Owners of home pools want a clean floor without standing over it with a brush, and without a cable or a battery near the water. They already have a filter pump that runs for hours every day. They need a suction pool cleaner: it connects to the skimmer by a floating hose, moves over the floor by itself, and sends leaves and grit to the basket they already empty.

It should sink, land the right way up, and wander over the whole floor without staying in corners or winding up its hose. People will lift it out by the hose. Between uses it lies in the sun.

The buyer makes components on its own lines, with its own tooling, and earns from spares as well as from new cleaners. Whatever wears on the floor must therefore be sold singly and changed with hand tools. This is a middle-priced product: cost matters, but a cleaner that stalls on leaves comes back to the shop.

| Need | Target or limit |
|---|---|
| Volume | 20,000 a year |
| Supply at the skimmer | 90 L/min at 10 kPa, about half of it lost in the hose |
| Hose | ten 1 m lengths; male cuff 38 mm outside |
| Size, hose joint included | 300 long, 400 wide, 420 mm high at most |
| Dry mass | 2.0 kg at most |
| Pull along the hose | 100 N |
| Water | 0 to 45 °C, chlorinated or salt, to 3 m deep |
| Debris | leaves, grit, pebbles to 10 mm |
| Steering | changes its turning direction at least every 5 minutes |
| Floor-wear parts | changed with hand tools |

**Design reasoning**

**What 5 kPa has to pay for**

1. **Budget the water first.** 90 L/min is 1.5 L/s, and the hose leaves about 5 kPa. I send 1.4 L/s through the floor inlet for cleaning and walking, and keep 0.1 L/s of cleaner water for steering. A drive jet of 2.6 m/s costs 3.4 kPa and the suction under the base about 0.8 kPa. That leaves under 1 kPa for the neck and turret, which is tight.

2. **Load cases.** The suction acts on about 150 x 118 mm; at an estimated 0.77 kPa it holds the cleaner down with 13.6 N. With about 3 N of weight under water, the soles carry some 16.5 N. The other cases are the 100 N pull and 30 kPa of water pressure at 3 m.

**Moving without blocking the leaves**

3. **A turbine, not a pulsing valve.** A valve that stops the flow also stops the hose's water: 1.5 kg/s along 10 m, or 15 N·s at each closing. That jolts every joint, and the valve stands in the way of leaves. A turbine runs steadily.

4. **The rotor stands ahead of the passage.** A 92 mm rotor centred on the outlet would fill the way up. I put its axis 36.5 mm ahead, so only the rear vanes meet the stream and 13 mm stays open behind them. The vanes' outer corners are rounded to 22 mm to clear the chamber's shoulders, where grit could wedge. A silicone nozzle aims the jet and can stretch round a stone.

5. **Feet, not wheels.** Wheels of 60 mm at 3 m/min turn at 16 rpm, so a 300 rpm turbine would need a reduction of 19 to 1 running in grit. Feet need only an eccentric on each shaft end. The two are opposed, and each rocks a side pod between two rollers.

6. **The throw follows from the stride.** A foot that folds through its 14° lets its pin down 4 mm and carries the cleaner 10 mm forward. With 2.5 mm of throw at 78 mm from the pod's pivot, the foot pins, 87 and 100 mm from it, move 5.6 and 6.4 mm. A throw below 1.8 mm would not fold the front feet fully.

7. **Torque at the turbine.** At 300 rpm the vanes run at 1.07 m/s on a 34 mm radius: 1.4 kg/s x (2.6 − 1.07) m/s x 34 mm = 0.07 N·m. If two feet share the 16.5 N, each eccentric pushes 8.25 x 100 / 78 = 10.6 N, and both need 2 x 10.6 x 2.5 = 53 N·mm. The margin is about a third, before friction. At a standstill the turbine gives 0.12 N·m, or 48 N at one eccentric. The shaft's worst section is the 3 mm cross hole beside the bearing, at about 45 MPa, which is little for 316 steel.

**Holding on to the floor**

8. **Skirts, flaps and wings.** Two skirts, 6.5 mm off the floor on unfolded feet, close the sides of the suction room, and sprung flaps close its ends. At 0.77 kPa a flap of 116 x 77 mm feels 0.26 N·m about its pin. Its spring starts at 0.27 N·m, so higher suction or a clump of leaves opens it. That is only 2% above an estimated load, so its winding has to be set at the measured suction. Soft wings draw water in from a wider strip and ride up over steps.

**Turning against the hose**

9. **A geared turret.** Chance bounces would leave the cleaner in corners. The hose resists twisting, so a turret can turn the body against it. Skidding all four soles takes 16.5 N x 0.6 x 126 mm = 1.25 N·m. The steering wheel gives 0.065 kg/s x 1.9 m/s x 14.8 mm = 1.83 mN·m at a standstill. Gears that pass on two thirds, and a tenth lost in the swivel, mean at least 1140 to 1. I use 1426 to 1, which gives 1.56 N·m.

10. **Teeth.** Before the swivel's loss that is 1.73 N·m, which puts 32 N on the last pinion, of module 1, with about 4 mm in mesh: 32 / (4 x 1 x 0.3) = 27 MPa, against a yield of about 50 MPa for acetal at 45 °C. The trains behind it are of module 0.8 and run on 3 mm pins.

11. **A second water wheel reverses the first.** Through 1280 to 1 it turns a valve plate at about 1.1° a second. The plate opens two opposed jets in turn, with a short pause between. Slots of 3.2 mm and a 0.15 mm gauze thimble keep grit out of both wheels.

**Pull and trim**

12. **The 100 N path.** It runs from the bellows' cuff, behind a 41 mm barb, to the spigot, a welded swivel collar, the lid, four screws and a twist lock on two body ears. Each ear takes 50 N about 4 mm from its root: 200 N·mm on a section of 17 x 3 mm is 8 MPa. ASA yields at about 40 MPa. The lock also squeezes 4.5 mm of ear and washer into 4.2 mm; that preload and its creep aren't in the sum, and have to be worked out before the gap is released.

13. **Trim.** A sealed float holds up the rear. The ballast at the front stays full of water, so it weighs heavily only above the surface and turns the cleaner back at the waterline. A 190 g steel bar in the rear scoop balances the float.

**Making 20,000 a year**

- **Hull, pods, scoops, turret shells:** ASA, injection moulded, for sun and pool water. Walls are mostly 2 to 2.5 mm, with draft. The body parts on its middle plane, so the chamber needs no collapsing core.
- **Running parts:** acetal, injection moulded; it runs wet without grease.
- **Feet and flaps:** PP. **Soles, wings, edge strips, turret rings, bellows:** TPU.
- **Nozzle and ballast seal:** silicone and EPDM, pressed.
- **Shaft and pod axles:** turned from 316 bar. The trim bar is sawn.
- **Springs and cuff rings:** wound from 301 and 304 wire.
- **Bought:** 608 bearings with acetal races and stainless balls, dowels, E-clips, a spacer, the gauze thimble and 28 equal screws of 3.5 x 16.

There are no cables. The only hose joint is the bellows, with seven folds between two cuffs; the upper one is bored 37 mm to grip the 38 mm hose end.

**Assembly and service**

1. Lay the turbine with its bearings in the left body half, close the right half and drive three screws.
2. Fit the eccentrics and clips, then the seal, ballast and float.
3. Load the base with bushes, nozzle, scoops (the trim bar already in the rear one) and flaps, and screw it on.
4. Load each pod with rollers, feet and springs, close it, slide it over its eccentric and clip its axle. Snap on the wings.
5. Build the turret. Drop in the thimble, lay on the flow washer and twist the turret 35° until both tabs catch.
6. Push on the bellows and close its rings.

To rinse the gauze, press up the two tabs, twist the turret off, take away the flow washer and lift the thimble out. The left soles slide off outward. The right front one slides off inward, just ahead of the flap. The right rear one would meet skirt and flap, so its pod comes off first, by one E-clip reached from below.

**Check against the brief**

| Target | Verdict |
|---|---|
| 90 L/min at 10 kPa | To be tested; under 1 kPa is spare |
| 38 mm hose | Met: 1 mm of stretch |
| 300 x 400 x 420 mm | Met: about 256 long, 353 wide with the wings level, 374 high |
| 2.0 kg | To be weighed; estimated at 1.6 to 1.8 kg |
| 100 N pull | Not shown yet: ears at 8 MPa in a straight pull, without the lock's preload; a slanting pull, the grip of both cuffs and the collar's weld to be tested |
| 0 to 45 °C | Met for ASA, PP and acetal, which serve to 70 °C or more; the TPU must be a polyether grade, as polyester breaks down in warm water |
| Chlorinated or salt water | Missed for salt: 301 and 304 springs and rings will corrode, and need 316 wire. Chlorine attacks acetal, so the life of the running parts is to be tested |
| 3 m depth | Float wall about 0.4 MPa (0.03 x 26 / 2), more at its flatter ends; ends and weld to be tested |
| Pebbles to 10 mm | Inside the flaps the openings suffice, the tightest being 10.5 mm under the inlet with the feet folded; passing the flap and rotor to be tested, with leaves and grit too |
| Reversal within 5 minutes | Met on paper: half a valve turn takes 164 s |
| Wear parts | To be tested: pins and clips need only hand tools, but the soles must be levered over their barbs |
| Landing upright, walking | To be tested in a tank |
| Whole floor, no corners, hose not wound up | To be tested in a pool: about one turn each way on paper, but unequal turns would add up |
| Lying in the sun | Met for ASA; PP, acetal and TPU need UV-stabilised grades, not specified yet |
| Middle price | Not costed; 41 different injection-moulded pieces are the main burden |

The steering gives only 0.78 N·m at its running speed, so it turns freely only while the feet are stepping. With all soles gripping it slows toward a standstill, where 1.56 N·m is 25% more than it needs.

design.py (build123d, millimetres) builds the pieces and their assembly, and ends with product, the parts list, where each made piece names the folder of its shop programs. Its other words: bodies: what moves as one, the first standing still; joins: how the copies of a body hold; joints: a tree, each at 0 in the pose drawn; stops: copies that meet at the end of a range; loops: pins that close a linkage; couples: gears, screws, belts and cables; springs: their two ends; order: each copy with the way it comes from, and how far; show: about six seconds of the product at work; limbs: a latch, tab or flap that bends as part of its piece; yearly: how many are made in a year; spec: the ratings, loads, sizes and flows of such a product; drives: what moves each axis; balances: it walks, flies, swims or balances; tolerances: datums, sizes and fits that matter, by piece. Part 1 of 3:

FILE: design.py
"""Suction-side walking pool cleaner: a water turbine rocks two pods on leaning feet, and a geared turret steers it against the hose.

The front is -x, the left side -y, and the hose outlet stands on x = y = 0. Pieces that are moulded across the body are
drawn in side view (x along, y up, z outward); the right-hand ones are their mirror images.
"""

import functools
import math

from build123d import *


# ---- General
WALL = 2.5
THIN = 2.0
DRAFT, PIN_DRAFT, SHUT_OFF = 0.7, 0.6, 3
PLAY = 0.3  # on the diameter of running fits
SCREW_D, SCREW_L, SCREW_HEAD = 3.5, 16, 6.6
PILOT, SCREW_HOLE, SCREW_BOSS = 2.85, 3.9, 7.4

# ---- Axes, as (x, height)
TURBINE = (-36.5, 119)
PIVOT = (-30, 41)
FRONT_PIN, REAR_PIN = (-117, 43), (70, 43)
MIDDLE = -12.5  # halfway between the flap hinges
FLAP_REACH, FLAP_Z = 112.5, 70
WING_Y, WING_Z = 102, 30

# ---- Body: rows of (height, front x, back x, half width, fullness)
BASE_TOP, NECK_TOP = 51, 177
BODY = [(52, -48, 22, 25, 3.2), (60, -50, 22, 25, 3.2), (67, -58, 22, 26, 3), (75, -69, 22, 31, 2.8), (85, -79, 23, 37.5, 2.6), (96, -86, 24, 42.5, 2.5),
        (108, -90, 24.5, 45, 2.5), (119, -91, 25, 46, 2.5), (130, -90, 25, 45, 2.5), (141, -86, 24.5, 42, 2.5), (151, -80, 24, 37, 2.6),
        (160, -72, 23, 31, 2.8), (168, -60, 22.5, 29, 2.7), (176, -46, 22.5, 32, 2.3)]
KEEL = [(-64, 52), (40, 52), (40, 57.5), (65, 77.2, 60), (82, 85.3, 20), (102, 85.3), (102, 89.5, 2), (70, 88.5, 40), (47, 96, 14), (39, 114, 20), (42, 132, 20),
        (52, 144, 0.6), (37, 149), (-45, 149), (-45, 175), (-70.5, 175, 4.4), (-70.5, 158), (-85, 104), (-90, 99, 2), (-92, 79, 4), (-64, 57)]
BODY_SCREWS = [(-66, 170.5), (32, 78), (31.5, 138)]
BASE_SCREWS_X, BASE_SCREW_Y = (-60, 34), 5
BOSS_D, BOSS_END = 42, 65.5
BOSS_BLEND = (29, 34, 48, 14)  # radius and depth where it dives into the chamber, depth where it leaves the boss, and its radius
FLANGE_R, EAR_R, EAR_HALF = 40, 46, 8.5
BORE, PILOT_BORE = 35, 39
SIDE_INLET = [(24, -9, 2), (35.5, -9, 2), (35.5, 9, 2), (24, 9, 2)]  # side stream to the steering
STRAINER_AT, STRAINER_RIM, STRAINER_D, STRAINER_TIP, STRAINER_L, MESH = (29.6, 0), (15, 1), 12.5, 10, 26, 0.15
KEY_X, KEY_D = -34, 4  # locates the flow washer
STUB_D, STUB_FROM, STUB_END, STUB_ANGLE = 12, 54.1, 68, 142  # carries the ballast seal, radial to the turbine

# ---- Front ballast and rear float: outlines at the seam and at the ends
BALLAST = [(-95, 188), (-112, 185), (-126, 173), (-134.5, 157), (-137, 142), (-134, 126), (-126, 111), (-116, 99), (-107, 90), (-98, 87),
           (-93, 94), (-94.5, 107), (-94.5, 119), (-94, 131), (-88, 146), (-78, 163), (-75, 176), (-82, 185)]
BALLAST_END = [(-101, 171), (-109, 169), (-118, 165), (-124, 156), (-127, 145), (-127, 133), (-123, 122), (-116, 114), (-111, 107), (-106, 104),
               (-102, 108), (-102, 116), (-101.5, 124), (-100.5, 133), (-97, 144), (-92, 156), (-91, 165), (-95, 170)]
BALLAST_SWELL = dict(width=59, at=168, slope=0.42, fullness=3.2, lean=0.1)
BALLAST_TAIL = [(-107, 93.5, 3), (-91.5, 77, 20), (-71, 62, 3), (-64.5, 69.5, 3), (-83, 85, 16), (-98, 101, 3)]
BALLAST_SCREW, BALLAST_TRAVEL, SPACER = (-79, 74.9), 9, (6, 3.7, 8)
PORT_D, SEAL_LENGTH, SEAL_FLANGE = 18, 9, 1.6
VENT_D = 4  # in the ballast's crown
FLOAT = [(72, 147.5), (57, 143), (47, 131), (44, 116), (49, 101), (62, 94.5), (78, 97), (90, 109), (94.5, 126), (88, 141)]
FLOAT_END = [(73, 135), (67, 133), (63.5, 128.5), (62.5, 123), (65, 118), (70.5, 115), (76.5, 115.5), (81.5, 119.5), (83, 125.5), (80, 132)]
FLOAT_SWELL = dict(width=60, at=125, slope=0, fullness=4.5, lean=0.15)
FLOAT_TAIL = [(51, 125, 3), (28.5, 120, 5), (29, 98, 8), (42, 80, 6), (60, 83, 4), (64, 101, 3)]
FLOAT_SCREWS = [(35.5, 112), (48, 88)]
TAIL_FOOT, TAIL_HALF = WALL + 0.1, 14
SEAM_RISE, SEAM_HALF = 1.5, 3
DIRECTOR = (0.7, 0.4)  # energy director of the welded seams: wide and high

# ---- Base, scoops, flaps
BASE_HALF = 62
BASE_REACH, INLET_MOUTH = 80, 15
SKIRT_GAP, SKIRT_WALL, SKIRT_REACH = 6.5, 3.2, (107, 80)  # side skirts: off the floor, thick, and from MIDDLE at top and bottom
BASE_RIB_Y = 38
INLET_X, INLET = -3, (32, 38, 14)  # length, width, corner
NOZZLE, NOZZLE_TOP, NOZZLE_FLANGE = (25, 33, 12), 75, 3
SCOOP = [(22, 31), (78, 76, 60), (96, 84.5, 35), (145, 84.5), (145, 31)]  # along the middle, from MIDDLE
SCOOP_CROWN, SCOOP_FROM = 550, 54
SCOOP_SCREW = (72, 40)
SCOOP_NOSE, SCOOP_LIP, REAR_OVERHANG = 8, 111.5, 9
FLAP_HALF, FLAP_LENGTH, FLAP_FACE, FLAP_BACK, FLAP_LEAN, FLAP_SWING = 58, 77, 7.5, 4.5, 31, 19
FLAP_PIN_D, CAP_D, HEAD_SLOT = 5, 10.5, (1.6, 1.2)
FLAP_SEAT, LIP_WALL = (3.5, 5.1), 1.4  # from and to where its back lies on the scoop's lip, above the pin
PIN_GROOVE, CAP_SHANK = 2.85, 7.6
STRIP = [(106.5, 84.5), (111.6, 84.5), (111.8, 82.9), (117, 81.2, 0.4), (118.4, 82.6, 0.6), (112.5, 87.4, 4), (106.6, 86.3, 0.6)]
STUD_X, STUD_D, STRIP_STUDS = 108, 2.6, (-45, 0, 45)
WEIGHT_AT, WEIGHT_D, WEIGHT_L, SADDLES_Y = (84.5, 63.7), 16, 117, (-48, -33, 33, 48)  # trim weight in the rear scoop
COIL_WIRE, COIL_R, COIL_PITCH, COIL_TURNS, COIL_LEG, COIL_WOUND = 1.6, 4, 1.8, 10, 25, 65  # flap spring, 270 to 350 N mm

# ---- Pods: distances from the middle plane, and outlines
POD_IN, POD_SEAM, POD_FACE, POD_BAND = 67, 69.5, 91, 98.5
POD = [(-59.8, 151, 23), (-13.2, 151, 23), (-9.5, 74.5, 42), (109, 56, 11), (109, 36, 4), (96, 25, 10), (-108, 24.5, 6), (-134, 45, 4), (-134, 59.5, 4), (-62, 58, 42)]
FRONT_BAND = [(-110, 57.8, 14), (-131.8, 57.8, 14.6), (-131.8, 35, 14), (-112, 23, 8), (-38, 23, 4), (-38, 42, 9), (-94, 49, 30)]
REAR_BAND = [(6, 23, 4), (60, 23, 0), (78, 21, 20), (97, 23, 14), (110.5, 35, 6), (110, 50, 9), (70, 66, 26), (50, 60, 14), (40, 45, 12), (8, 36, 8)]
POD_SCREWS = [(-36.5, 145), (-36.5, 90), (-76, 35), (0, 56), (49, 40)]
BADGE_D, BADGE_RISE, BADGE_FILM = 35, 2, 0.5
PIN_D, PIN_L, PIN_HEAD, PIN_RISE = 6, 32, 13, 3
WING_LUGS, LUG_WIDTH, BARB_WIDTH = (-50, 19), 15, 6
GRIP_RIBS = (-70, -65.5, -61, 29, 33.5, 38)

# ---- Feet, about their pins
FOOT_Y, FOOT_HALF, NOSE_HALF, SOLE_HALF, FOOT_SWING = 83.5, 11, 15, 16.5, 14
LEG = [(-3.5, -23.5, 0.6), (4, -36, 8), (31.5, -38.7, 9.5), (3, 10.8, 7)]
NOSE = [(-12.4, 17, 0.6), (-27.2, 7, 14.5), (-7, -25.5, 0.6), (-3.5, -23.5, 0.6), (-21.4, 5.4, 11), (-10, 13.6, 0.6)]
SOLE = [(-7.1, -25.7, 1.5), (3.6, -43, 18), (16.5, -43, 2), (17, -37.25, 1.5), (4, -36, 8), (-3.3, -23.8, 0.6)]
SOLE_KEYS = [(-0.3, -28.8, 211), (11.5, -36.7, 264)]  # root and direction
SOLE_GRIP, SOLE_BARB = 0.2, 0.7
SPRING_D, SPRING_WIRE, SPRING_FITTED, SPRING_FREE, SPRING_COILS = 7, 0.5, 12, 15, 11  # 0.55 to 1.05 N
SPRING_SEAT, SPRING_ANGLE = (13.8, -8), 30

# ---- Wings, about their hinge
WING_X, WING_BAR, WING_DROOP, WING_LIFT, NOTCH = -26, 4, 15, 25, 4.25
WING_BEAD = (1.6, 0.6)  # along the hinge and round the notches: wide and high
CLIP_R = (WING_BAR + PLAY) / 2
WING = [(92, -2), (82, 18), (69, 37), (52, 53), (28.5, 68.5), (0, 74.5)]  # half of the rim

# ---- Turbine and pod drive
ROTOR_R, VANES, HUB_D = 46, 5, 34
ROTOR_HALF = 31
VANE_CORNER = 22  # clears the chamber's shoulders, so that grit passes
SHAFT_D, SHAFT_END_D, SHAFT_FLAT, SHAFT_HALF = 8, 6, 2.4, 86.5
BEARING_D, BEARING_W, BEARING_Y = 22, 7, 55.5  # 608
THROW, CAM_D, CAM_FROM, CAM_TO = 2.5, 15, 66.3, 84
CAM_SLOT = CAM_D + 1.5
ROLLER_D, ROLLER_FROM, ROLLER_TO, ROLLER_PIN = 11.5, 72, 83.5, (4, 20)
SHAFT_SHOULDER, FLAT_FROM, DRIVE_PIN_Y, DRIVE_PIN = 68, 70.5, 50, 16
AXLE_D, AXLE_FROM, AXLE_TO, AXLE_KNURL = 8, 28.5, 95.5, 22
BUSH_D, BUSH_SHANK, BUSH_FLANGE = 12, 4, (14.4, 4.7)
SHAFT_CLIP, AXLE_CLIP, CLIP_T = (4, 9), (6, 12), 0.7  # DIN 6799: groove and outside
PIN_HOLE = 2.98  # reamed for the pressed drive pin

# ---- Turret
TURRET_D, RING_D, RING_SEAT_D, RIM_D, SPIGOT_D = 143, 147, 139, 118, 40
TURRET_Z, DECK_Z, RINGS_Z, SKIRT_Z, LID_TOP, RIM_TOP, SPIGOT_TOP = 178.5, 189, 190, 202.5, 209, 217, 253
FLUTES, TOP_RIBS = 64, 6
TWIST, LOCK_TOP, TAB_ROOT, TAB_LIFT, CATCH = 35, 185.5, 64, 1.7, 1.0
TURRET_SCREWS = [(61, 15), (61, 92), (61.6, 205), (61.6, 276.8)]  # radius and angle
DECK_PEGS, PEG_D = [(60, 45), (60, 238)], 3
MODULE, RING_MODULE, SHIFT, BACKLASH = 0.8, 1.0, 0.3, 0.15
PINION, MEDIUM, LARGE, IDLER, OUTPUT, VALVE, DRIVE, RING = 10, 30, 40, 20, 44, 50, 12, 108  # teeth
LEVEL, GEAR_FACE, GEAR_PIN, STUB_PIN, SHORT_PIN, LONG_PIN = 3.1, 2.6, 3, 10, 22, 24
OUTPUT_ANGLE, TRAIN_R, STACK_R, VALVE_AT = 64, 47, 44, (44, 232)
JOURNAL_D, OUTPUT_BORE = 15, 6  # the output gear's bearing in the lid, and the length of that on its pin
SEAT_DEPTH = 5  # of pins and stems in the lid
COLLAR_LEDGE, SHEAR = 1.4, 0.15
LAP_LENGTH, LAP_GAP = 6, 0.2  # of the collar round the deck's tube
BARB_Z, BARB_LENGTH, BARB_R = 246.6, 4, 20.5  # on the spigot
SPIGOT_FOOT = 220.5  # up to here, between the ribs, the spigot is as wide as its barb
WHEEL_D, WHEEL_VANES, STEM_D, STEM_SQUARE = 33, 10, 4, 2.6
WHEEL_DISC_D, VANE_ROOT_R = 25, 10
PORT_R, STEER_PORT, TIMER_PORT_D, JET_R, JET_WIDTH, DRAIN_WIDTH, VALVE_WINDOW = 11.3, 10.5, 5, 14, 5.5, 12, 55
JET_MOUTH, THROAT_R, THROAT_WIDTH, THROAT_LENGTH = 9.5, 14.8, 4, 13  # of the two steering jets

# ---- Bellows
CUFF_Z, CUFF_LENGTH, CUFF_D, HOSE_CUFF_D = 229, 24, 43.5, 46.5
FOLD_DS, FOLD_ROOT_D, FOLD_LENGTH, FOLD_GAP, FOLD_WALL = (52, 53, 53, 54, 54, 55, 55), 40, 10, 0.8, 1.5
FOLD_CREST, FOLD_CORE_D = 3, 47  # the crests are solid, which keeps them round under suction
FOLD_BENDS, BEND_TOWARD = (10.5, 4.5, 2.5, 2.5, 2, 2.5, 2, 2), 17
HOSE_CUFF_LENGTH, CUFF_RIBS, CUFF_RING_AT, CUFF_WIRE = 28, (5, 12, 19.2), 15.6, 1.0
CUFF_BORE, CUFF_FLARE = 38, 1.2  # stretched on the spigot
HOSE_END_D, HOSE_GRIP = 38, 1  # the male cuff of 38 mm pool hose, and by how much it stretches the upper cuff
CUFF_RING_WOUND = 120  # degrees by which the rings are opened

# ---- Worked out from the sizes
BODY_PEGS = [(-74, 71), (64, 83)]
STUB = Pos(*TURBINE) * Rot(0, 0, STUB_ANGLE)
BASE_SCREWS = [(x, side * BASE_SCREW_Y) for x in BASE_SCREWS_X for side in (-1, 1)]
SCOOP_SCREWS = [(MIDDLE + end * SCOOP_SCREW[0], side * SCOOP_SCREW[1]) for end in (-1, 1) for side in (-1, 1)]
SCOOP_FRONT = [(SCOOP_LIP - 0.4, 100), (SCOOP_LIP, FLAP_Z + SCOOP_NOSE), (FLAP_REACH + 14.1, FLAP_Z + SCOOP_NOSE, SCOOP_NOSE), (103.8, 40), (150, 40), (150, 100)]
COIL_WRAP = 90 + FLAP_LEAN - 1.6  # its second leg bears on the flap's face
COIL_LENGTH = COIL_PITCH * (COIL_TURNS + COIL_WRAP / 360)
COIL_ROOM = (COIL_LENGTH + COIL_WIRE + 0.6) / 2  # from the middle to each rib of the flap
COIL_START = COIL_ROOM - COIL_WIRE / 2 - COIL_LENGTH
HOSE_BORE = HOSE_END_D - HOSE_GRIP
POD_LIPS = [(-57, 128, -55.2, 133), (-17.6, 128, -15.8, 133), (-70, 27.3, -60, 29), (34, 27.7, 44, 29.5)]
WING_RIM = Plane((0, 0, -5.5), x_dir=(1, 0, 0), z_dir=(0, -math.sin(math.radians(4.2)), math.cos(math.radians(4.2))))


# ---------------------------------------------------------------- Sketches and features

def polar(radius, angle, centre=(0, 0)):
    return (centre[0] + radius * math.cos(math.radians(angle)), centre[1] + radius * math.sin(math.radians(angle)))


def heading(a, b):
    return math.degrees(math.atan2(b[1] - a[1], b[0] - a[0]))


def placed(corners, at=(0, 0), angle=0):
    """The corners turned about the origin, then moved."""
    return [(*polar(math.hypot(c[0], c[1]), heading((0, 0), c) + angle, at), *c[2:]) for c in corners]


def rect(x0, y0, x1, y1, radius=0):
    return [(x0, y0, radius), (x1, y0, radius), (x1, y1, radius), (x0, y1, radius)]


def bar(a, b, width, radius=0):
    return placed(rect(0, -width / 2, math.dist(a, b), width / 2, radius), a, heading(a, b))


def oval(size, x=0):
    return rect(x - size[0] / 2, -size[1] / 2, x + size[0] / 2, size[1] / 2, size[2])


def outline(corners, inset=0.0):
    """A sketch through corners (x, y, radius), drawn in by inset."""
    points = [Vector(c[0], c[1]) for c in corners]
    hand = math.copysign(1, sum(a.cross(b).Z for a, b in zip(points, points[1:] + points[:1])))
    turns = []
    for k, corner in enumerate(corners):
        come, go = (points[k] - points[k - 1]).normalized(), (points[(k + 1) % len(points)] - points[k]).normalized()
        turn = math.atan2(come.cross(go).Z, come.dot(go))
        tip = points[k] + Vector(0, 0, hand).cross(come + go) * (inset / (1 + come.dot(go)))
        radius = max(corner[2] - inset * hand * math.copysign(1, turn), 0.2) if corner[2:] and corner[2] else 0
        leg = radius * math.tan(abs(turn) / 2)
        turns.append((tip - come * leg, tip + (go - come).normalized() * (radius / math.cos(turn / 2) - radius), tip + go * leg) if radius else (tip,))
    edges = []
    for k, turn in enumerate(turns):
        edges += [Edge.make_three_point_arc(*turn)] if len(turn) == 3 else []
        edges.append(Edge.make_line(turn[-1], turns[(k + 1) % len(turns)][0]))
    return Face(Wire(edges))


def slope(height, draft=DRAFT):
    return abs(height) * math.tan(math.radians(draft))


def block(corners, z0, z1, inset=0.0, draft=DRAFT, edge=0, plane=Plane.XY):
    """An outline raised from z0 to z1, narrowing by its draft; edge rounds the far end."""
    solid = Solid.make_loft([(Pos(0, 0, z) * outline(corners, inset + slope(z - z0, draft))).outer_wire() for z in (z0, z1)], ruled=True)
    if edge:
        solid = solid.fillet(edge, solid.faces().sort_by(Axis.Z)[-1 if z1 > z0 else 0].edges())
    return plane.location * solid


def post(at, d, z0, z1, draft=DRAFT, edge=0, plane=Plane.XY):
    """A round boss or core pin, d across at z0, narrowing toward z1."""
    seat = Plane((at[0], at[1], z0), x_dir=(1, 0, 0), z_dir=(0, 0, z1 - z0))
    height = abs(z1 - z0)
    solid = Solid.make_cone(d / 2, d / 2 - slope(height, draft), height, seat) if draft else Solid.make_cylinder(d / 2, height, seat)
    if edge:
        solid = solid.fillet(edge, solid.faces().sort_by(Axis.Z)[-1 if z1 > z0 else 0].edges())
    return plane.location * solid


def pilot(at, z0, z1, plane=Plane.XY):
    """The cored hole of a thread-forming screw."""
    return post(at, PILOT, z0, z1, PIN_DRAFT, plane=plane)


def turned(corners, start=0, arc=360):
    """A section of (radius, z, corner radius) revolved about z."""
    return Solid.revolve(Rot(0, 0, start) * Plane.XZ.location * outline(corners), arc, Axis.Z)


def cut(*tools):
    """Takes the tools out of the part that is being built."""
    add(list(tools), mode=Mode.SUBTRACT)


def other_hand(part):
    with BuildPart() as piece:
        add(part.mirror(Plane.XY))
    return piece.part


def half_section(height, x0, x1, width, fullness, floor):
    """Half of a rounded section at that height, standing on z = floor, with draft."""
    middle, half, lean = (x0 + x1) / 2, (x1 - x0) / 2, slope(width, 2)
    points = []
    for k in range(17):
        c, s = math.cos(k * math.pi / 16), math.sin(k * math.pi / 16)
        reach = (abs(c) ** fullness + abs(s) ** fullness) ** (-1 / fullness)
        points.append(Vector(middle + (half - lean * s * reach) * c * reach, height, floor + (width - floor) * s * reach))
    ends = [Vector(-lean, 0, way * width) * (math.pi / 16) for way in (1, -1)]
    return Wire([Edge.make_spline(points, ends, parameters=list(range(17)), scale=False), Edge.make_line(points[-1], points[0])])


def chamber(wall=0.0):
    """Throat, turbine chamber and neck as one flowing half; with a wall, the room inside."""
    sections = []
    for k, (height, x0, x1, width, fullness) in enumerate(BODY):
        below, above = BODY[max(k - 1, 0)], BODY[min(k + 1, len(BODY) - 1)]
        step = [wall * math.hypot(1, (above[i] - below[i]) / (above[0] - below[0])) for i in (1, 2, 3)]
        past = 0.3 * bool(wall) * ((k == len(BODY) - 1) - (k == 0))
        sections.append(half_section(height + past, x0 + step[0], x1 - step[1], width - step[2], fullness, -1 if wall else 0))
    return Solid.make_loft(sections)


def drawn_in(points, inset):
    """The points of a smooth, anticlockwise outline, moved inward."""
    points = [Vector(*p) for p in points]
    ways = [((points[(k + 1) % len(points)] - p).normalized() + (p - points[k - 1]).normalized()).normalized() for k, p in enumerate(points)]
    return [p + Vector(0, 0, inset).cross(way) for p, way in zip(points, ways)]


def smooth(points, pace):
    """A closed spline through the points, paced like the outline pace."""
    steps = [math.dist(a, b) ** 0.5 for a, b in zip(pace, pace[1:] + pace[:1])]
    return Wire([Edge.make_spline(points, periodic=True, parameters=[sum(steps[:k]) for k in range(len(steps) + 1)])])


def swell(seam, end, wall, width, at, slope, fullness, lean):
    """A bulb that rises from its seam outline and rounds over to its end face, width high at height at; with a wall, the room inside."""
    low, high, sections = drawn_in(seam, wall), drawn_in(end, wall / 4), []
    for angle in range(0, 81, 8):
        c, s = math.cos(math.radians(angle)), math.sin(math.radians(angle))
        reach = (c ** fullness + s ** fullness) ** (-1 / fullness)
        rise, closed = s * reach, lean * s * reach + (1 - lean) * (1 - c * reach)
        points = [a + (b - a) * (closed / 0.85) for a, b in zip(low, high)]
        floor = -1 if wall else 0
        sections.append(smooth([Vector(p.X, p.Y, floor + rise * (width - wall * math.hypot(1, slope) - floor + slope * (p.Y - at))) for p in points], seam))
    return Solid.make_loft(sections)


def seam_plate(seam, inset, z0, z1, grown=0.0):
    """The seam's outline as a plate, which widens by grown from z0 to z1."""
    return Solid.make_loft([Pos(0, 0, z) * smooth(drawn_in(seam, step), seam) for z, step in ((z0, inset), (z1, inset - grown))], ruled=True)


def gear_sketch(teeth, module=MODULE, shift=0.0, thinned=BACKLASH / 2, tip=1.0, root=1.25):
    """Involute teeth of 20 degrees, the first on +x."""
    pitch, pressure = module * teeth / 2, math.radians(20)
    base, top, bottom = pitch * math.cos(pressure), pitch + (tip + shift) * module, pitch - (root - shift) * module
    involute = lambda a: math.tan(a) - a
    half = lambda r: math.degrees((module * (math.pi / 2 + 2 * shift * math.tan(pressure)) - thinned) / (2 * pitch) + involute(pressure) - involute(math.acos(min(base / r, 1))))
    start, edges = max(base, bottom), []
    for k in range(teeth):
        middle, flank = 360 * k / teeth, (start, (start + top) / 2, top)
        if start > bottom:
            edges.append(Edge.make_line(polar(bottom, middle - half(start)), polar(start, middle - half(start))))
        edges.append(Edge.make_three_point_arc(*(polar(r, middle - half(r)) for r in flank)))
        edges.append(Edge.make_line(polar(top, middle - half(top)), polar(top, middle + half(top))))
        edges.append(Edge.make_three_point_arc(*(polar(r, middle + half(r)) for r in flank[::-1])))
        if start > bottom:
            edges.append(Edge.make_line(polar(start, middle + half(start)), polar(bottom, middle + half(start))))
        edges.append(Edge.make_line(polar(bottom, middle + half(start)), polar(bottom, middle + 360 / teeth - half(start))))
    return Face(Wire(edges))


UPRIGHT = Plane((0, 0, 0), x_dir=(1, 0, 0), z_dir=(0, 1, 0))  # in side view: a plan sketch (x, -outward) raised in height
ACROSS = Plane.XZ  # in the product's frame: a side sketch raised to the left

LOBE_ANGLE = heading(PIVOT, TURBINE)
ROLLERS = [polar((CAM_D + ROLLER_D) / 2 + 0.05, LOBE_ANGLE + way, TURBINE) for way in (90, -90)]
AXLE_GROOVE = BASE_RIB_Y - 1.4 - BUSH_FLANGE[1] - 0.2 - CLIP_T
SHAFT_GROOVE = CAM_TO + 0.05


def next_on(radius, last, distance):
    """The next gear's centre, anticlockwise round the outlet."""
    before = math.hypot(*last)
    return polar(radius, heading((0, 0), last) + math.degrees(math.acos((radius ** 2 + before ** 2 - distance ** 2) / (2 * radius * before))))


def centres(*teeth):
    return MODULE * sum(teeth) / 2


# Steering train, from the ring back to its water wheel: 9 x 4.4 x 3 x 4 x 3 = 1426 to 1
OUTPUT_AT = polar(RING_MODULE * (RING - DRIVE) / 2, OUTPUT_ANGLE)
IDLER_AT = next_on(TRAIN_R, OUTPUT_AT, centres(OUTPUT, IDLER))
THIRD_AT = next_on(TRAIN_R, IDLER_AT, centres(IDLER, PINION) + MODULE * SHIFT)
LARGE_AT = next_on(TRAIN_R, THIRD_AT, centres(MEDIUM, PINION))
MEDIUM_AT = next_on(TRAIN_R, LARGE_AT, centres(LARGE, PINION))
STEER_WHEEL_AT = next_on(TRAIN_R, MEDIUM_AT, centres(MEDIUM, PINION))
# Timer train, from the valve plate back to its water wheel: 5 x 4 x 4 x 4 x 4 = 1280 to 1
VALVE_PIN = polar(*VALVE_AT)
LOW_STACK_AT = next_on(STACK_R, VALVE_PIN, centres(VALVE, PINION))
HIGH_STACK_AT = next_on(STACK_R, LOW_STACK_AT, centres(LARGE, PINION))
TIMER_WHEEL_AT = next_on(TRAIN_R, HIGH_STACK_AT, centres(LARGE, PINION))
JET_ANGLE = heading(VALVE_PIN, STEER_WHEEL_AT)
STEER_PORTS = [polar(PORT_R, JET_ANGLE + way, VALVE_PIN) for way in (90, -90)]
TIMER_PORT = polar(55, 352)
TURRET_SCREW_SPOTS, PEG_SPOTS = ([polar(*spot) for spot in spots] for spots in (TURRET_SCREWS, DECK_PEGS))
FLOOR_Z, DECK_TOP, LID_Z = TURRET_Z + THIN, DECK_Z + THIN, LID_TOP - THIN
LEVELS = [DECK_TOP + 0.1 + k * LEVEL for k in range(4)]  # undersides of the stepped gears
STEP = LEVEL + 0.3  # length of their pinions
IDLER_Z, WHEEL_Z, WHEEL_PINION_Z = LEVELS[0] + STEP, FLOOR_Z + 1, LEVELS[3] + STEP - 0.2
ROOF_Z, DRIVE_Z, DRIVE_FACE, SKIRT_END = 214.3, 208.6, 5, 199.5
TUBE_TOP = SKIRT_END - COLLAR_LEDGE - 0.4
SHORT_PINS, LONG_PINS, PIN_TOP = [OUTPUT_AT, LARGE_AT, MEDIUM_AT, HIGH_STACK_AT], [VALVE_PIN, LOW_STACK_AT], LID_Z + SEAT_DEPTH - 0.2
STUB_PINS = [(at, z + GEAR_FACE + 0.1 - STUB_PIN) for at, z in ((IDLER_AT, IDLER_Z), (THIRD_AT, LEVELS[1] + STEP))]  # each ends under the next wheel
RING_HEIGHT, COLLAR_TOP, WHEEL_PINION_FACE = (SKIRT_Z - RINGS_Z) / 2, LID_Z - 2.3, 3
CUFF_RING_R, HOSE_RING_R = ((d + CUFF_WIRE) / 2 - 0.15 for d in (CUFF_D, HOSE_CUFF_D))
CUFF_RING_PITCH = CUFF_WIRE + 0.1


# ---------------------------------------------------------------- Body, ballast and float

def screw_joint(spots, z0, z1, threaded):
    """Bosses for the screws that draw two halves together: pilots in one half, clearance holes in the other."""
    for at in spots:
        if threaded:
            add(post(at, SCREW_BOSS + 0.3, z0, z1, edge=1))
            cut(pilot(at, z0, z1 - 1.5))
        else:
            cut(post(at, SCREW_HOLE, z0, z1, draft=0))


def strainer_slots():
    """They let the side stream in, and keep leaves off its strainer."""
    return [block(rect(34, z, 41, z + 3.2), -1, 8.6, draft=3) for z in (155, 159.8, 164.6, 169.4)]


def bearing_boss(wall):
    """It blends into the chamber; with a wall, the room inside."""
    r, (foot, dive, leave, radius) = BOSS_D / 2 - wall, BOSS_BLEND
    return Pos(*TURBINE) * turned([(0, 25 - wall), (foot - wall + 0.2, 25 - wall), (foot - wall, dive - wall / 2), (r + 0.05, leave - wall / 2, radius + wall),
                                   (r - 0.2, BOSS_END - wall, 0 if wall else 1.5), (0, BOSS_END - wall)])


@functools.cache
def body_half():
    """Throat, turbine chamber, neck and keel. The rotor stands ahead of the straight way from inlet to outlet."""
    foot_top, flange_under = BASE_TOP + 3, NECK_TOP - 3
    with BuildPart() as half:
        add(block(KEEL, 0, WALL, draft=0))
        add(block([(12, 143.5), (55, 143.5, 1.4), (38.5, 151, 11), (38.5, NECK_TOP - 1), (12, NECK_TOP - 1)], 0, 12.5, edge=1))  # duct of the side stream
        add(block([(9, NECK_TOP - 1), (11.5, NECK_TOP - 1), (19.5, 140), (17, 140)], 0.5, 30))  # rib on the neck
        add(bearing_boss(0))
        # Stub of the ballast seal, with a bead that keeps the seal on
        r, bead = STUB_D / 2, STUB_FROM + SEAL_LENGTH + 0.1
        add(STUB * Rot(0, 90, 0) * turned([(0, STUB_FROM - 1.7), (r, STUB_FROM - 1.7), (r, bead), (r + 0.6, bead), (r + 0.6, bead + 1), (r - 1, STUB_END), (0, STUB_END)], 90, 180))
        add([block(rect(x - 3.6, BASE_TOP + 1, x + 3.6, BASE_TOP + 20), 0, BASE_SCREW_Y + 3.4) for x in BASE_SCREWS_X])
        # Foot, which clamps the nozzle to the base
        foot = [(-65, 0), (40.5, 0), (34, -29, 8), (-58, -29, 8)]
        add(block(foot, BASE_TOP, foot_top, draft=0, plane=UPRIGHT) & block(rect(-70, 40, 50, foot_top), 0, 40))
        # Flange, with one of the two ears of the turret's twist lock
        flange = post((0, 0), 2 * FLANGE_R, flange_under, NECK_TOP, draft=0, plane=UPRIGHT)
        peak = block([(-49, 0), (-20, 0), (-20, -30), (-45, -17, 14)], flange_under, NECK_TOP, draft=0, plane=UPRIGHT)
        ear = post((0, 0), 2 * EAR_R, flange_under, NECK_TOP, draft=0, plane=UPRIGHT) & block(
            [(-EAR_HALF - 0.4, -30), (EAR_HALF + 0.4, -30), (EAR_HALF - 0.2, -50), (0.2 - EAR_HALF, -50)], flange_under - 1, NECK_TOP + 1, draft=0, plane=UPRIGHT)
        add((flange + peak + ear) & block(rect(-60, flange_under, 60, NECK_TOP + 5), 0, 50))
        add(post((KEY_X, 0), KEY_D, NECK_TOP, NECK_TOP + 1.2, draft=0, plane=UPRIGHT) & block(rect(-60, 100, 60, 200), 0, 10))
        add(post(BODY_SCREWS[0], SCREW_BOSS + 0.3, 0, WALL, draft=0))
        add(chamber())
        # The waterways, with the strainer of the side stream
        cut(chamber(WALL) & block(rect(-120, foot_top + 0.1, 60, flange_under - 0.1), -2, 60))
        cut(block([(24.5, 146), (44, 146, 0.7), (36, 150, 6), (36, flange_under - 0.1), (22.9, flange_under - 0.1)], -1, 10))
        cut(*strainer_slots(), STUB * block(rect(STUB_FROM + 0.5, -3.5, STUB_END - WALL, 3.5, 1), -1, 3))
        cut(block(oval(INLET, INLET_X), BASE_TOP - 1, foot_top + 1, inset=-0.2, draft=0, plane=UPRIGHT))
        cut(*(post(at, d, z, NECK_TOP + 1, draft=0, plane=UPRIGHT) for at, d, z in (((0, 0), PILOT_BORE, flange_under - 1), (STRAINER_AT, STRAINER_D + 0.2, flange_under - 0.2),
                                                                                    (STRAINER_AT, STRAINER_RIM[0] + PLAY, NECK_TOP - STRAINER_RIM[1]))))
        # Seat of the 608 bearing, whose plastic outer ring bears the scatter of a moulded bore
        seat, shoulder = BEARING_D / 2, BEARING_Y + BEARING_W
        cut(bearing_boss(WALL))
        add(post(TURBINE, BEARING_D + 2 * WALL, BOSS_END - 1, BEARING_Y))
        cut(Pos(*TURBINE) * turned([(0, BEARING_Y), (seat + 0.5, BEARING_Y), (seat, BEARING_Y + 0.5), (seat, shoulder), (7.5, shoulder), (7.5, BOSS_END + 1), (0, BOSS_END + 1)]))
        cut(*(pilot((x, -BASE_SCREW_Y), BASE_TOP, BASE_TOP + 18, UPRIGHT) for x in BASE_SCREWS_X), *(post(at, SCREW_HOLE, -1, WALL + 1, draft=0) for at in FLOAT_SCREWS))
        # The ballast's spacer slides in this slot, and stops at its ends
        slot = (SPACER[0] + PLAY) / 2
        cut(block(placed(rect(-slot, -slot, BALLAST_TRAVEL + slot, slot, slot - 0.05), BALLAST_SCREW, STUB_ANGLE), -1, WALL + 1, draft=0))
    return half.part


@functools.cache
def make_left_body():
    with BuildPart() as body:
        add(body_half())
        screw_joint(BODY_SCREWS, 0, 16, threaded=True)
        add([post(at, 3, 1, -1.8, draft=0, edge=0.4) for at in BODY_PEGS])
    return body.part


@functools.cache
def make_right_body():
    with BuildPart() as body:
        add(body_half())
        screw_joint(BODY_SCREWS, -1, WALL + 0.01, threaded=False)
        cut(*(post(at, 3.15, -1, WALL + 1, draft=0) for at in BODY_PEGS))
    return other_hand(body.part)


def bulb_half(seam, end, shape, tail, screws, left, hole=SCREW_HOLE):
    """Half of a welded bulb with a raised, stepped seam, and a hollow tail that straddles the body's keel."""
    with BuildPart() as half:
        add(block(tail, TAIL_FOOT, TAIL_HALF, edge=2.5))
        cut(block(tail, TAIL_FOOT - 1, TAIL_HALF - THIN, inset=1.8) - seam_plate(seam, -SEAM_RISE - 0.1, 0, TAIL_HALF, 0.25))
        if left:
            add([post(at, 8.4, TAIL_HALF - 1, TAIL_FOOT) for at in screws])
            cut(*(pilot(at, TAIL_FOOT, TAIL_HALF - 1.5) for at in screws))
        else:
            add([post(at, 10.6, TAIL_HALF - 1.5, TAIL_FOOT) for at in screws])
            cut(*(post(at, SCREW_HEAD + 0.7, TAIL_HALF, TAIL_FOOT + WALL) for at in screws), *(post(at, hole, 0, TAIL_HALF, draft=0) for at in screws))
        add(swell(seam, end, 0, **shape))
        add(seam_plate(seam, 0.1 - SEAM_RISE, -1.2 if left else 1.2, SEAM_HALF, 0.1))
        cut(seam_plate(seam, -0.2, -2, 0), swell(seam, end, THIN, **shape))
        if left:  # the ridge melts into the other half's land, and the step hides the flash
            wide, high = DIRECTOR
            add(seam_plate(seam, (THIN - wide) / 2 - 0.1, 0.2, -high, -0.35) - seam_plate(seam, (THIN + wide) / 2 + 0.1, 0.2, -high, 0.35))
    return half.part


def ballast_openings():
    """The port, which the seal shuts, and the air vent in the crown."""
    x, crown = BALLAST[0]
    return [STUB * post((0, 0), PORT_D, STUB_FROM, STUB_FROM + SEAL_LENGTH + 1, draft=0, plane=Plane.YZ), post((x, 0), VENT_D, crown - 4, crown + 3, draft=0, plane=UPRIGHT)]


def ballast_half(left):
    """Eased off its seal, the ballast floods or drains through its port, while air passes the vent. Shut, it stays full, and its weight turns the cleaner back at the waterline."""
    with BuildPart() as half:
        add(bulb_half(BALLAST, BALLAST_END, BALLAST_SWELL, BALLAST_TAIL, [BALLAST_SCREW], left, SPACER[0] + 0.2))
        cut(*ballast_openings())
    return half.part


@functools.cache
def make_left_ballast():
    return ballast_half(True)


@functools.cache
def make_right_ballast():
    return other_hand(ballast_half(False))


@functools.cache
def make_left_float():
    return bulb_half(FLOAT, FLOAT_END, FLOAT_SWELL, FLOAT_TAIL, FLOAT_SCREWS, True)


@functools.cache
def make_right_float():
    return other_hand(bulb_half(FLOAT, FLOAT_END, FLOAT_SWELL, FLOAT_TAIL, FLOAT_SCREWS, False))


@functools.cache
def make_ballast_seal():
    """A top-hat seal, squeezed by 15% between the body's stub and the ballast's port."""
    bore, outside, flange = STUB_D / 2 - 0.15, PORT_D / 2 + 0.38, PORT_D / 2 + 1.8
    with BuildPart() as seal:
        add(turned([(bore, 0), (flange, 0, 0.5), (flange, SEAL_FLANGE, 0.5), (outside, SEAL_FLANGE), (outside, SEAL_LENGTH - 1), (outside - 1, SEAL_LENGTH), (bore, SEAL_LENGTH)]))
    return seal.part


# ---------------------------------------------------------------- Base, scoops and flaps

@functools.cache
def make_base():
    """The roof and the two side skirts of the suction room, whose ends the flaps shut. It has the inlet and the seats of the pod bushes."""
    under, (top, toe) = BASE_TOP - WALL, SKIRT_REACH
    plan = rect(MIDDLE - BASE_REACH, -BASE_HALF, MIDDLE + BASE_REACH, BASE_HALF)
    with BuildPart() as base:
        for side in (-1, 1):
            skirt = rect(MIDDLE - top, side * (BASE_HALF - SKIRT_WALL), MIDDLE + top, side * BASE_HALF)
            add([block(skirt, under, SKIRT_GAP - 1), block(skirt, under, BASE_TOP, draft=0)])
            add(block(rect(PIVOT[0] - 16, side * (BASE_RIB_Y - 1.4), PIVOT[0] + 16, side * (BASE_RIB_Y + 1.4)), under, PIVOT[1] - 10))
        for x, y in [(-70, 0), (40, 0)]:
            add(block(rect(x - 0.9, 1.5 - BASE_HALF, x + 0.9, BASE_HALF - 1.5), under, under - 7))
        add(block(oval(INLET, INLET_X), under, INLET_MOUTH, inset=-NOZZLE_FLANGE + 1.5))
        add(block(oval(INLET, INLET_X), under, under - 1.8, inset=-NOZZLE_FLANGE - WALL, draft=0))
        add(block(plan, under, BASE_TOP, draft=0))
        add(block([(MIDDLE - top - 5, 55), (MIDDLE - toe, SKIRT_GAP, 6), (MIDDLE + toe, SKIRT_GAP, 6), (MIDDLE + top + 5, 55)], -70, 70, draft=0, plane=ACROSS), mode=Mode.INTERSECT)
        cut(block(oval(INLET, INLET_X), INLET_MOUTH - 1, BASE_TOP + 1, inset=1.1))
        cut(block(oval(INLET, INLET_X), BASE_TOP - 1.7, BASE_TOP + 1, inset=-NOZZLE_FLANGE - 0.4, draft=0))
        cut(post(PIVOT, BUSH_D, -70, -BASE_RIB_Y + 3, draft=0, plane=ACROSS), post(PIVOT, BUSH_D, BASE_RIB_Y - 3, 70, draft=0, plane=ACROSS))
        cut(*(post(at, SCREW_HOLE, under - 1, BASE_TOP + 1, draft=0) for at in BASE_SCREWS + SCOOP_SCREWS))
        # Noses that shut the trim weight into its saddles
        end = MIDDLE + BASE_REACH - 0.2
        add([block(rect(end - 8, y - 1, end, y + 1), BASE_TOP - 1, WEIGHT_AT[1] - 4) - Pos(MIDDLE, 0, 0) * weight_room() for y in SADDLES_Y])
    return base.part


def weight_room():
    return post(WEIGHT_AT, WEIGHT_D + PLAY, -WEIGHT_L / 2, WEIGHT_L / 2, draft=0, plane=ACROSS)


@functools.cache
def make_trim_weight():
    """It balances the float, so that under water the cleaner stands on all four feet and rights itself."""
    with BuildPart() as weight:
        Cylinder(WEIGHT_D / 2, WEIGHT_L)
    return weight.part


@functools.cache
def make_nozzle():
    """Aims the stream at the rear vanes, and stretches to pass stones."""
    height = NOZZLE_TOP - BASE_TOP
    with BuildPart() as nozzle:
        extrude(outline(oval(INLET), -NOZZLE_FLANGE), amount=-THIN)
        loft([outline(oval(INLET)), Pos(0, 0, height) * outline(oval(NOZZLE))], ruled=True)
        loft([Pos(0, 0, -THIN) * outline(oval(INLET), 1.5), Pos(0, 0, height) * outline(oval(NOZZLE), 1.8)], ruled=True, mode=Mode.SUBTRACT)
    return nozzle.part


def crowned(corners, inset=0.0, half=70):
    """A side section swung across the scoop on its crown."""
    crown, arc = Axis((0, 0, SCOOP[-2][1] - SCOOP_CROWN), (1, 0, 0)), math.degrees(half / SCOOP_CROWN)
    return Solid.revolve((ACROSS.location * outline(corners, inset)).rotate(crown, -arc), 2 * arc, crown)


@functools.cache
def scoop_hood(wall):
    draft = SHUT_OFF if wall else DRAFT
    hood = crowned(SCOOP, wall) & block(rect(40, -BASE_HALF, 145, BASE_HALF), BASE_TOP - 15, 100, wall + slope(FLAP_Z - BASE_TOP) - slope(FLAP_Z - BASE_TOP + 15, draft), draft)
    shoulders = [e for e in hood.edges() if abs(e.center().Y) > 55 and e.bounding_box().size.Y < 3 and e.bounding_box().size.X > 2 and e.bounding_box().size.X > e.bounding_box().size.Z
                 and e.center().Z > BASE_TOP - 8]
    return hood.fillet(4 - wall, shoulders) & block(rect(SCOOP_FROM + wall, -70, 133 + wall, 70), BASE_TOP - wall, 100)


def scoop(overhang):
    """The crowned hood that carries a flap. It is drawn about MIDDLE, pointing to +x."""
    pin, under_roof = (FLAP_REACH, FLAP_Z), crowned(SCOOP, 1)
    heel, toe = (polar(up, 90 - FLAP_LEAN, polar(FLAP_BACK, 180 - FLAP_LEAN, pin)) for up in FLAP_SEAT)
    stop, leg = toe[0], FLAP_REACH - COIL_LEG + 1
    with BuildPart() as hood:
        add(scoop_hood(0))
        cut(scoop_hood(WALL))
        cut(block(placed(SCOOP_FRONT, (overhang, 0)), -70, 70, draft=0, plane=ACROSS))
        # A braced lip stops the flap and seals its upper edge, and a notched rest holds the leg of its spring
        inside, wire_top = scoop_hood(1), FLAP_Z + COIL_R + COIL_WIRE / 2
        add(block([heel, toe, (stop + 0.1, 85), (stop - LIP_WALL - 0.1, 85), (stop - LIP_WALL, heel[1])], -70, 70, draft=0, plane=ACROSS) & inside)
        add([block(rect(stop - 7, y - 0.8, stop - 1, y + 0.8), 85, FLAP_Z + 6.8) & under_roof for y in (-30, -11, 11, 30)])
        notch = placed([(-0.9, 0), (0.9, 0), (2.1, -3), (-2.1, -3)], (COIL_START, wire_top))
        add((block(rect(leg, COIL_START - 6, leg + THIN, COIL_START + 6), 85, wire_top - 2) & under_roof) - block(notch, leg - 1, leg + THIN + 1, draft=0, plane=Plane.YZ))
        spots = [(SCOOP_SCREW[0], side * SCOOP_SCREW[1]) for side in (-1, 1)]
        add([post(at, SCREW_BOSS + 0.6, 80, BASE_TOP) & under_roof for at in spots])
        cut(*(pilot(at, BASE_TOP, BASE_TOP + 15) for at in spots))
        # The hinge pin's slotted head lies on one cheek, and its cap in the other
        cut(post(pin, FLAP_PIN_D + 0.1, 0, 70, draft=0, plane=ACROSS), post(pin, CAP_SHANK, 0, -70, draft=0, plane=ACROSS))
        cut(*(post((STUD_X + overhang, y), STUD_D, 77, 100, draft=0) for y in STRIP_STUDS))
    return hood.part


@functools.cache
def make_front_scoop():
    return scoop(0)


@functools.cache
def make_rear_scoop():
    x, z, r = *WEIGHT_AT, (WEIGHT_D + PLAY) / 2
    with BuildPart() as hood:
        add(scoop(REAR_OVERHANG))
        # Saddles of the trim weight
        room = [weight_room(), block(rect(x - r - 0.5, -WEIGHT_L / 2, x + r + 0.4, WEIGHT_L / 2), z - 8, z)]
        add([(block(rect(x - 6, y - 1, x + r + 7, y + 1), 86, z - 3) & crowned(SCOOP, 1)) - room for y in SADDLES_Y])
    return hood.part


@functools.cache
def make_edge_strip():
    """Its three studs have barbs that snap in under the scoop's roof."""
    r = STUD_D / 2 + 0.05
    with BuildPart() as strip:
        add(crowned(STRIP, half=BASE_HALF))
        for y in STRIP_STUDS:
            top = STRIP[0][1] - y * y / (2 * SCOOP_CROWN)
            add(Pos(STUD_X, y, top) * turned([(0, 1), (r, 1), (r, -WALL - 0.2), (r + 0.4, -WALL - 0.2), (r + 0.4, -WALL - 0.5), (r - 0.3, -WALL - 1.5), (0, -WALL - 1.5)]))
    return strip.part


def flap_tray(wall):
    section = [(-FLAP_FACE - 0.1, -FLAP_BACK - 2 * wall), (FLAP_LENGTH + 0.3, -FLAP_BACK - 2 * wall), (FLAP_LENGTH, FLAP_FACE, 11.5), (-FLAP_FACE + 0.1, FLAP_FACE, 7.3)]
    return block(section, -70, 70, inset=wall, draft=0, plane=ACROSS) & block(rect(-20, -FLAP_HALF, 90, FLAP_HALF), -FLAP_BACK - wall, 20, inset=wall - slope(wall))


@functools.cache
def make_flap():
    """A shallow tray that shuts one end of the suction room, and swings in for leaves or when the suction passes 0.8 kPa. It is drawn about its pin, x down its face."""
    rib, coil, slot = 1.6, COIL_R + COIL_WIRE / 2 + PLAY, COIL_ROOM - COIL_WIRE
    with BuildPart() as flap:
        add(flap_tray(0))
        cut(flap_tray(THIN))
        add([block(rect(-FLAP_FACE + 1, side * (COIL_ROOM - 0.1), FLAP_LENGTH - 1, side * (COIL_ROOM + rib)), FLAP_FACE, -FLAP_BACK) & flap_tray(1) for side in (-1, 1)])
        # The spring's coil lies in a pocket between the ribs, and its leg is pinched in a slot
        add(block([(coil, -COIL_ROOM - 1), (coil + rib, -COIL_ROOM - 1), (coil + rib, slot - rib), (coil + 12, slot - rib), (coil + 12, slot + 0.05), (coil, slot + 0.05)], FLAP_FACE - 1, -1))
        cut(post((0, 0), FLAP_PIN_D + PLAY, -70, 70, draft=0, plane=ACROSS))
    return flap.part


@functools.cache
def make_flap_pin():
    """The long hinge pin, with a slotted head at z = 0. An E-clip behind the cheek keeps it in."""
    r, length, head, (wide, deep) = FLAP_PIN_D / 2 - 0.05, 2 * BASE_HALF - 0.2, 1.8, HEAD_SLOT
    groove = [(r, 0.1 - PIN_GROOVE), (SHAFT_CLIP[0] / 2, 0.1 - PIN_GROOVE), (SHAFT_CLIP[0] / 2, -PIN_GROOVE - CLIP_T), (r, -PIN_GROOVE - CLIP_T)]
    with BuildPart() as pin:
        add(turned([(0, head), (4.3, head, 0.8), (4.3, 0), (r, 0), *groove, (r, -length + 1.5), (r - 1, -length), (0, -length)], 90))
        cut(*(block(rect(-wide / 2, head - deep, wide / 2, head + 1, 0.3), way * 5, 0, draft=1, plane=Plane.YZ) for way in (1, -1)))
    return pin.part

@functools.cache
def make_hinge_cap():
    """A round plug, cemented into the cheek, whose blind bore carries the far end of the hinge pin."""
    bore, shank = FLAP_PIN_D / 2 + 0.05, CAP_SHANK / 2 - 0.03
    with BuildPart() as cap:
        add(turned([(0, 2.2), (CAP_D / 2 - 0.05, 2.2, 1), (CAP_D / 2, 0), (shank, 0), (shank, -2.2), (shank - 0.3, -2.7), (bore + 0.3, -2.7), (bore, -2.3), (bore, 0.9), (0, 0.9)]))
    return cap.part


@functools.cache
def make_flap_spring():
    """A torsion spring on the hinge pin: one leg under the scoop's roof, one in the flap."""
    with BuildPart() as spring:
        with BuildLine() as wire:
            coil = Helix(COIL_PITCH, COIL_LENGTH, COIL_R)
            Line((COIL_R, -COIL_LEG, 0), coil @ 0)
            Line(coil @ 1, coil @ 1 + Vector(*polar(COIL_LEG, COIL_WRAP + 90)))
        with BuildSketch(Plane((COIL_R, -COIL_LEG, 0), z_dir=(0, 1, 0))):
            Circle(COIL_WIRE / 2)
        sweep(path=wire.line, is_frenet=True)
    return spring.part


# ---------------------------------------------------------------- Pods, feet and wings

def nose_room(z0, z1):
    """Where the front foot's nose swings round the pod's cheek; its upper end is the foot's stop."""
    stop = heading((0, 0), NOSE[0]) - 0.3
    return Pos(*FRONT_PIN) * turned(rect(15.2, z0, 40, z1), stop, 235 - stop)


def foot_windows():
    """The openings in the pod's rim; their ends stop the feet."""
    back = placed([(13.9, -8), (27, -30.7)], angle=FOOT_SWING)
    stop = heading((0, 0), NOSE[0]) - 0.3
    front = [polar(26, stop - 1), polar(6, stop - 3), *back, (-30, -30), (-30, 10)]
    rear = [(-14.4, -5.6), *back, (0.2, -30)]
    inset = slope(FOOT_HALF) - slope(FOOT_Y + FOOT_HALF - POD_SEAM + 1, SHUT_OFF)
    return [block(placed(corners, pin), POD_SEAM - 1, POD_BAND - WALL, inset, SHUT_OFF) for corners, pin in ((front, FRONT_PIN), (rear, REAR_PIN))]


def wing_clip(x):
    """A saddle for the wing's hinge bar, with two barbs in its middle."""
    r, side = CLIP_R, Plane((x, WING_Z, WING_Y), x_dir=(0, 0, 1), z_dir=(1, 0, 0))
    root, tip = POD_BAND - 1 - WING_Y, r + 1.8
    with BuildPart() as clip:
        add(block([(root, -r - 1.9), (tip, -r - 1.7, 0.4), (tip, r + 1.7, 0.4), (root, r + 1.9)], -LUG_WIDTH / 2, LUG_WIDTH / 2, draft=0, plane=side))
        add(block(rect(x - LUG_WIDTH / 2 + 0.1, 0, x + LUG_WIDTH / 2 - 0.1, 60), POD_BAND - 1, WING_Y + tip + 0.1, edge=4), mode=Mode.INTERSECT)
        cut(block([(-r, -r, r - 0.1), (tip + 1, -r), (tip + 1, r), (-r, r, r - 0.1)], -LUG_WIDTH, LUG_WIDTH, draft=0, plane=side))
        for way in (1, -1):
            barb = [(r - 0.9, way * r), (r - 0.1, way * (r - 0.8)), (r + 0.4, way * (r - 0.8)), (tip - 0.3, way * r), (r, way * (r + 0.5))]
            add(block(barb, -BARB_WIDTH / 2, BARB_WIDTH / 2, draft=0, plane=side))
    return clip.part


def clip_window(x, top=WING_Y + CLIP_R - 1):
    """Under the barbs."""
    return block(rect(x - BARB_WIDTH / 2 - 0.5, WING_Z - CLIP_R, x + BARB_WIDTH / 2 + 0.5, WING_Z + CLIP_R), POD_BAND - WALL - 1, top, inset=-0.55, draft=SHUT_OFF)


def spring_frame(pin, corners):
    """Corners drawn along a foot spring's axis, from its seat on the foot."""
    return placed(corners, (pin[0] + SPRING_SEAT[0], pin[1] + SPRING_SEAT[1]), SPRING_ANGLE)


@functools.cache
def make_left_pod():
    inside, band_inside = POD_FACE - WALL, POD_BAND - WALL
    with BuildPart() as pod:
        add(block(POD, POD_SEAM, POD_FACE, edge=2))
        add([block(band, POD_SEAM, POD_BAND, edge=1.5) for band in (FRONT_BAND, REAR_BAND)])
        add(post(TURBINE, BADGE_D + 0.6, POD_FACE - 1, POD_FACE + BADGE_RISE, draft=3))
        cut(block(POD, POD_SEAM, inside, inset=WALL), *(block(band, POD_SEAM, band_inside, inset=WALL) for band in (FRONT_BAND, REAR_BAND)))
        cut(post(TURBINE, BADGE_D - 2 * WALL + 1, inside - 1, inside + BADGE_RISE, draft=3))
        cut(nose_room(POD_SEAM - 1, POD_BAND + 1), *foot_windows())
        # Sockets of the pivot axle and the foot pins
        add([post(PIVOT, PIN_HEAD + 1, POD_FACE - 1, POD_BAND - 0.5, edge=1.5), post(PIVOT, PIN_HEAD + 1, inside + 1, POD_SEAM)])
        cut(post(PIVOT, AXLE_D - 0.08, POD_SEAM, AXLE_TO, draft=0), post(PIVOT, AXLE_D + 0.34, POD_SEAM, AXLE_TO - 11, PIN_DRAFT))
        for pin in (FRONT_PIN, REAR_PIN):
            add([post(pin, PIN_HEAD, POD_BAND - 1, POD_BAND + PIN_RISE, edge=1.2), post(pin, 10, band_inside + 1, FOOT_Y + FOOT_HALF + PLAY, draft=0)])
            cut(post(pin, PIN_D + 0.2, FOOT_Y + FOOT_HALF, FOOT_Y + PIN_L / 2 + 0.2))
            # Pocket of the foot spring
            far, half = SPRING_FITTED, SPRING_D / 2 + 0.4
            pocket = [(far - 4, half), (far, half), (far, -half), (far - 4, -half), (far - 4, -half - 1.8), (far + 1.8, -half - 1.8), (far + 1.8, half + 1.8), (far - 4, half + 1.8)]
            add(block(spring_frame(pin, pocket), band_inside + 1, FOOT_Y - half - 1, inset=-slope(band_inside + 1 - FOOT_Y)))
            add(block(spring_frame(pin, rect(far - 3.5, -0.9, far + 1, 0.9)), band_inside + 1, FOOT_Y + half))
        # Sockets of the roller pins
        add([post(at, 8, inside + BADGE_RISE + 0.5, ROLLER_TO + PLAY) for at in ROLLERS])
        cut(*(post(at, ROLLER_PIN[0] + 0.18, ROLLER_TO, inside + 0.6) for at in ROLLERS))
        for at in POD_SCREWS:
            top = band_inside if at[1] < 45 else inside
            add(post(at, SCREW_BOSS + 0.4, top + 1, POD_SEAM))
            cut(pilot(at, POD_SEAM, top - 1))
        for x in WING_LUGS:
            add(wing_clip(x))
            cut(clip_window(x))
        add([block(rect(x - 0.9, WING_Z + 2.5, x + 0.9, WING_Z + 9, 0.6), POD_BAND - 0.5, POD_BAND + 1, draft=5) for x in GRIP_RIBS])
    return pod.part


@functools.cache
def make_right_pod():
    return other_hand(make_left_pod())


@functools.cache
def make_left_pod_plate():
    with BuildPart() as plate:
        add([block(shape, POD_IN, POD_SEAM, draft=0) for shape in (POD, FRONT_BAND, REAR_BAND)])
        cut(nose_room(POD_IN - 1, POD_SEAM + 1))
        for pin in (FRONT_PIN, REAR_PIN):
            add([post(pin, PIN_HEAD, POD_IN + 1, POD_IN - WALL, edge=1.2), post(pin, 10, POD_SEAM - 1, FOOT_Y - FOOT_HALF - PLAY, draft=0)])
            cut(post(pin, PIN_D + 0.1, FOOT_Y - PIN_L / 2 - 0.2, FOOT_Y, draft=0))
            add(block(spring_frame(pin, rect(SPRING_FITTED - 5, -1, SPRING_FITTED - 0.5, 1)), POD_SEAM - 1, FOOT_Y - SPRING_D / 2 - 0.4))
        add([post(at, 8, POD_SEAM - 1, ROLLER_FROM - PLAY, draft=0) for at in ROLLERS])
        cut(*(post(at, ROLLER_PIN[0] + 0.05, POD_FACE - WALL - ROLLER_PIN[1] + 0.2, ROLLER_FROM, draft=0) for at in ROLLERS))
        # The slot leads the eccentric in between the rollers, and then stands clear of it
        slot = CAM_SLOT / 2
        cut(block(placed(rect(-slot - THROW - 1, -slot, slot + THROW + 1, slot, slot - 0.5), TURBINE, LOBE_ANGLE), POD_IN - 1, POD_SEAM + 1, draft=0))
        cut(post(PIVOT, AXLE_D + 0.2, POD_IN - 1, POD_SEAM + 1, draft=0))
        cut(*(post(at, SCREW_HOLE, POD_IN - 1, POD_SEAM + 1, draft=0) for at in POD_SCREWS))
        # Lips that locate it in the pod
        add([block(rect(*lip), POD_SEAM - 1, POD_SEAM + 1.8, draft=0) for lip in POD_LIPS])
    return plate.part


@functools.cache
def make_right_pod_plate():
    return other_hand(make_left_pod_plate())


@functools.cache
def make_badge():
    with BuildPart() as badge:
        Cylinder(BADGE_D / 2, BADGE_FILM, align=(Align.CENTER, Align.CENTER, Align.MIN))
    return badge.part


def sole_key(x, y, angle, grown=0.0):
    """A dovetail on the carrier, onto which the sole slides."""
    return placed([(-1, -1.1 - grown), (0.5, -1.1 - grown), (2.3 + grown, -2.3 - grown, 0.5), (2.3 + grown, 2.3 + grown, 0.5), (0.5, 1.1 + grown), (-1, 1.1 + grown)], (x, y), angle)


def sole_barb(x, y, angle, grown=0.0):
    """A ramp on the crest of a dovetail, whose square end drops into a pocket of the sole."""
    root, crest = 1.5, 2.3 + SOLE_BARB
    ramp = [(root, -grown), (crest, -grown), (crest, 1 + grown), (root + 0.5, 5 + grown), (root, 5 + grown)]
    return Pos(x, y) * Rot(0, 0, angle) * block(ramp, -1.5 - grown, 1.5 + grown, draft=0, plane=ACROSS)


def foot_carrier(front):
    """A pocketed leg with a middle web. The front one has a wide nose, which is the cleaner's bumper."""
    plain = LEG[1:] + [(-17.6, 0, 7)]
    with BuildPart() as half:
        add(block(LEG + [(-7.2, 9.8, 0.6), (-11.2, 15.2), (-25, 6.3, 13), (-5.6, -23.2)] if front else plain, 0, FOOT_HALF))
        cut(block(plain, FOOT_HALF + 1, WALL / 2, inset=THIN))
        if front:
            cut(block([(-5.5, 4), (-13.5, 13.5), (-24.5, 6, 12), (-7, -21), (0, -17)], FOOT_HALF + 1, WALL / 2))
            add(block(NOSE, 0, NOSE_HALF))
        add([post((0, 0), 9.6, 0, FOOT_HALF), block(bar((-4.2, -20.5), (15.5, -13.5), THIN), 0, FOOT_HALF - 1)])
        add([block(sole_key(*key), 0, FOOT_HALF) for key in SOLE_KEYS])
        add(block(spring_frame((0, 0), rect(-1, -2.4, 4, 2.4, 0.8)), 0, 1.3, draft=0))
        cut(post((0, 0), PIN_D + 0.44, FOOT_HALF, 0, PIN_DRAFT))
        mirror(about=Plane.XY)
        add([sole_barb(*key) for key in SOLE_KEYS])
    return half.part


@functools.cache
def make_front_foot():
    return foot_carrier(True)


@functools.cache
def make_rear_foot():
    return foot_carrier(False)


def sole_grooves():
    return [block(sole_key(*key), -SOLE_HALF - 1, FOOT_HALF, inset=SOLE_GRIP - slope(SOLE_HALF + 1, 0.55), draft=0.55) + sole_barb(*key, 0.15) for key in SOLE_KEYS]


@functools.cache
def make_sole():
    """The wear part. Its dovetail grooves grip the carrier, stop on it with their blind ends, and snap over its barbs."""
    with BuildPart() as sole:
        add(block(SOLE, 0, SOLE_HALF, edge=0.5))
        mirror(about=Plane.XY)
        cut(*sole_grooves())
    return sole.part
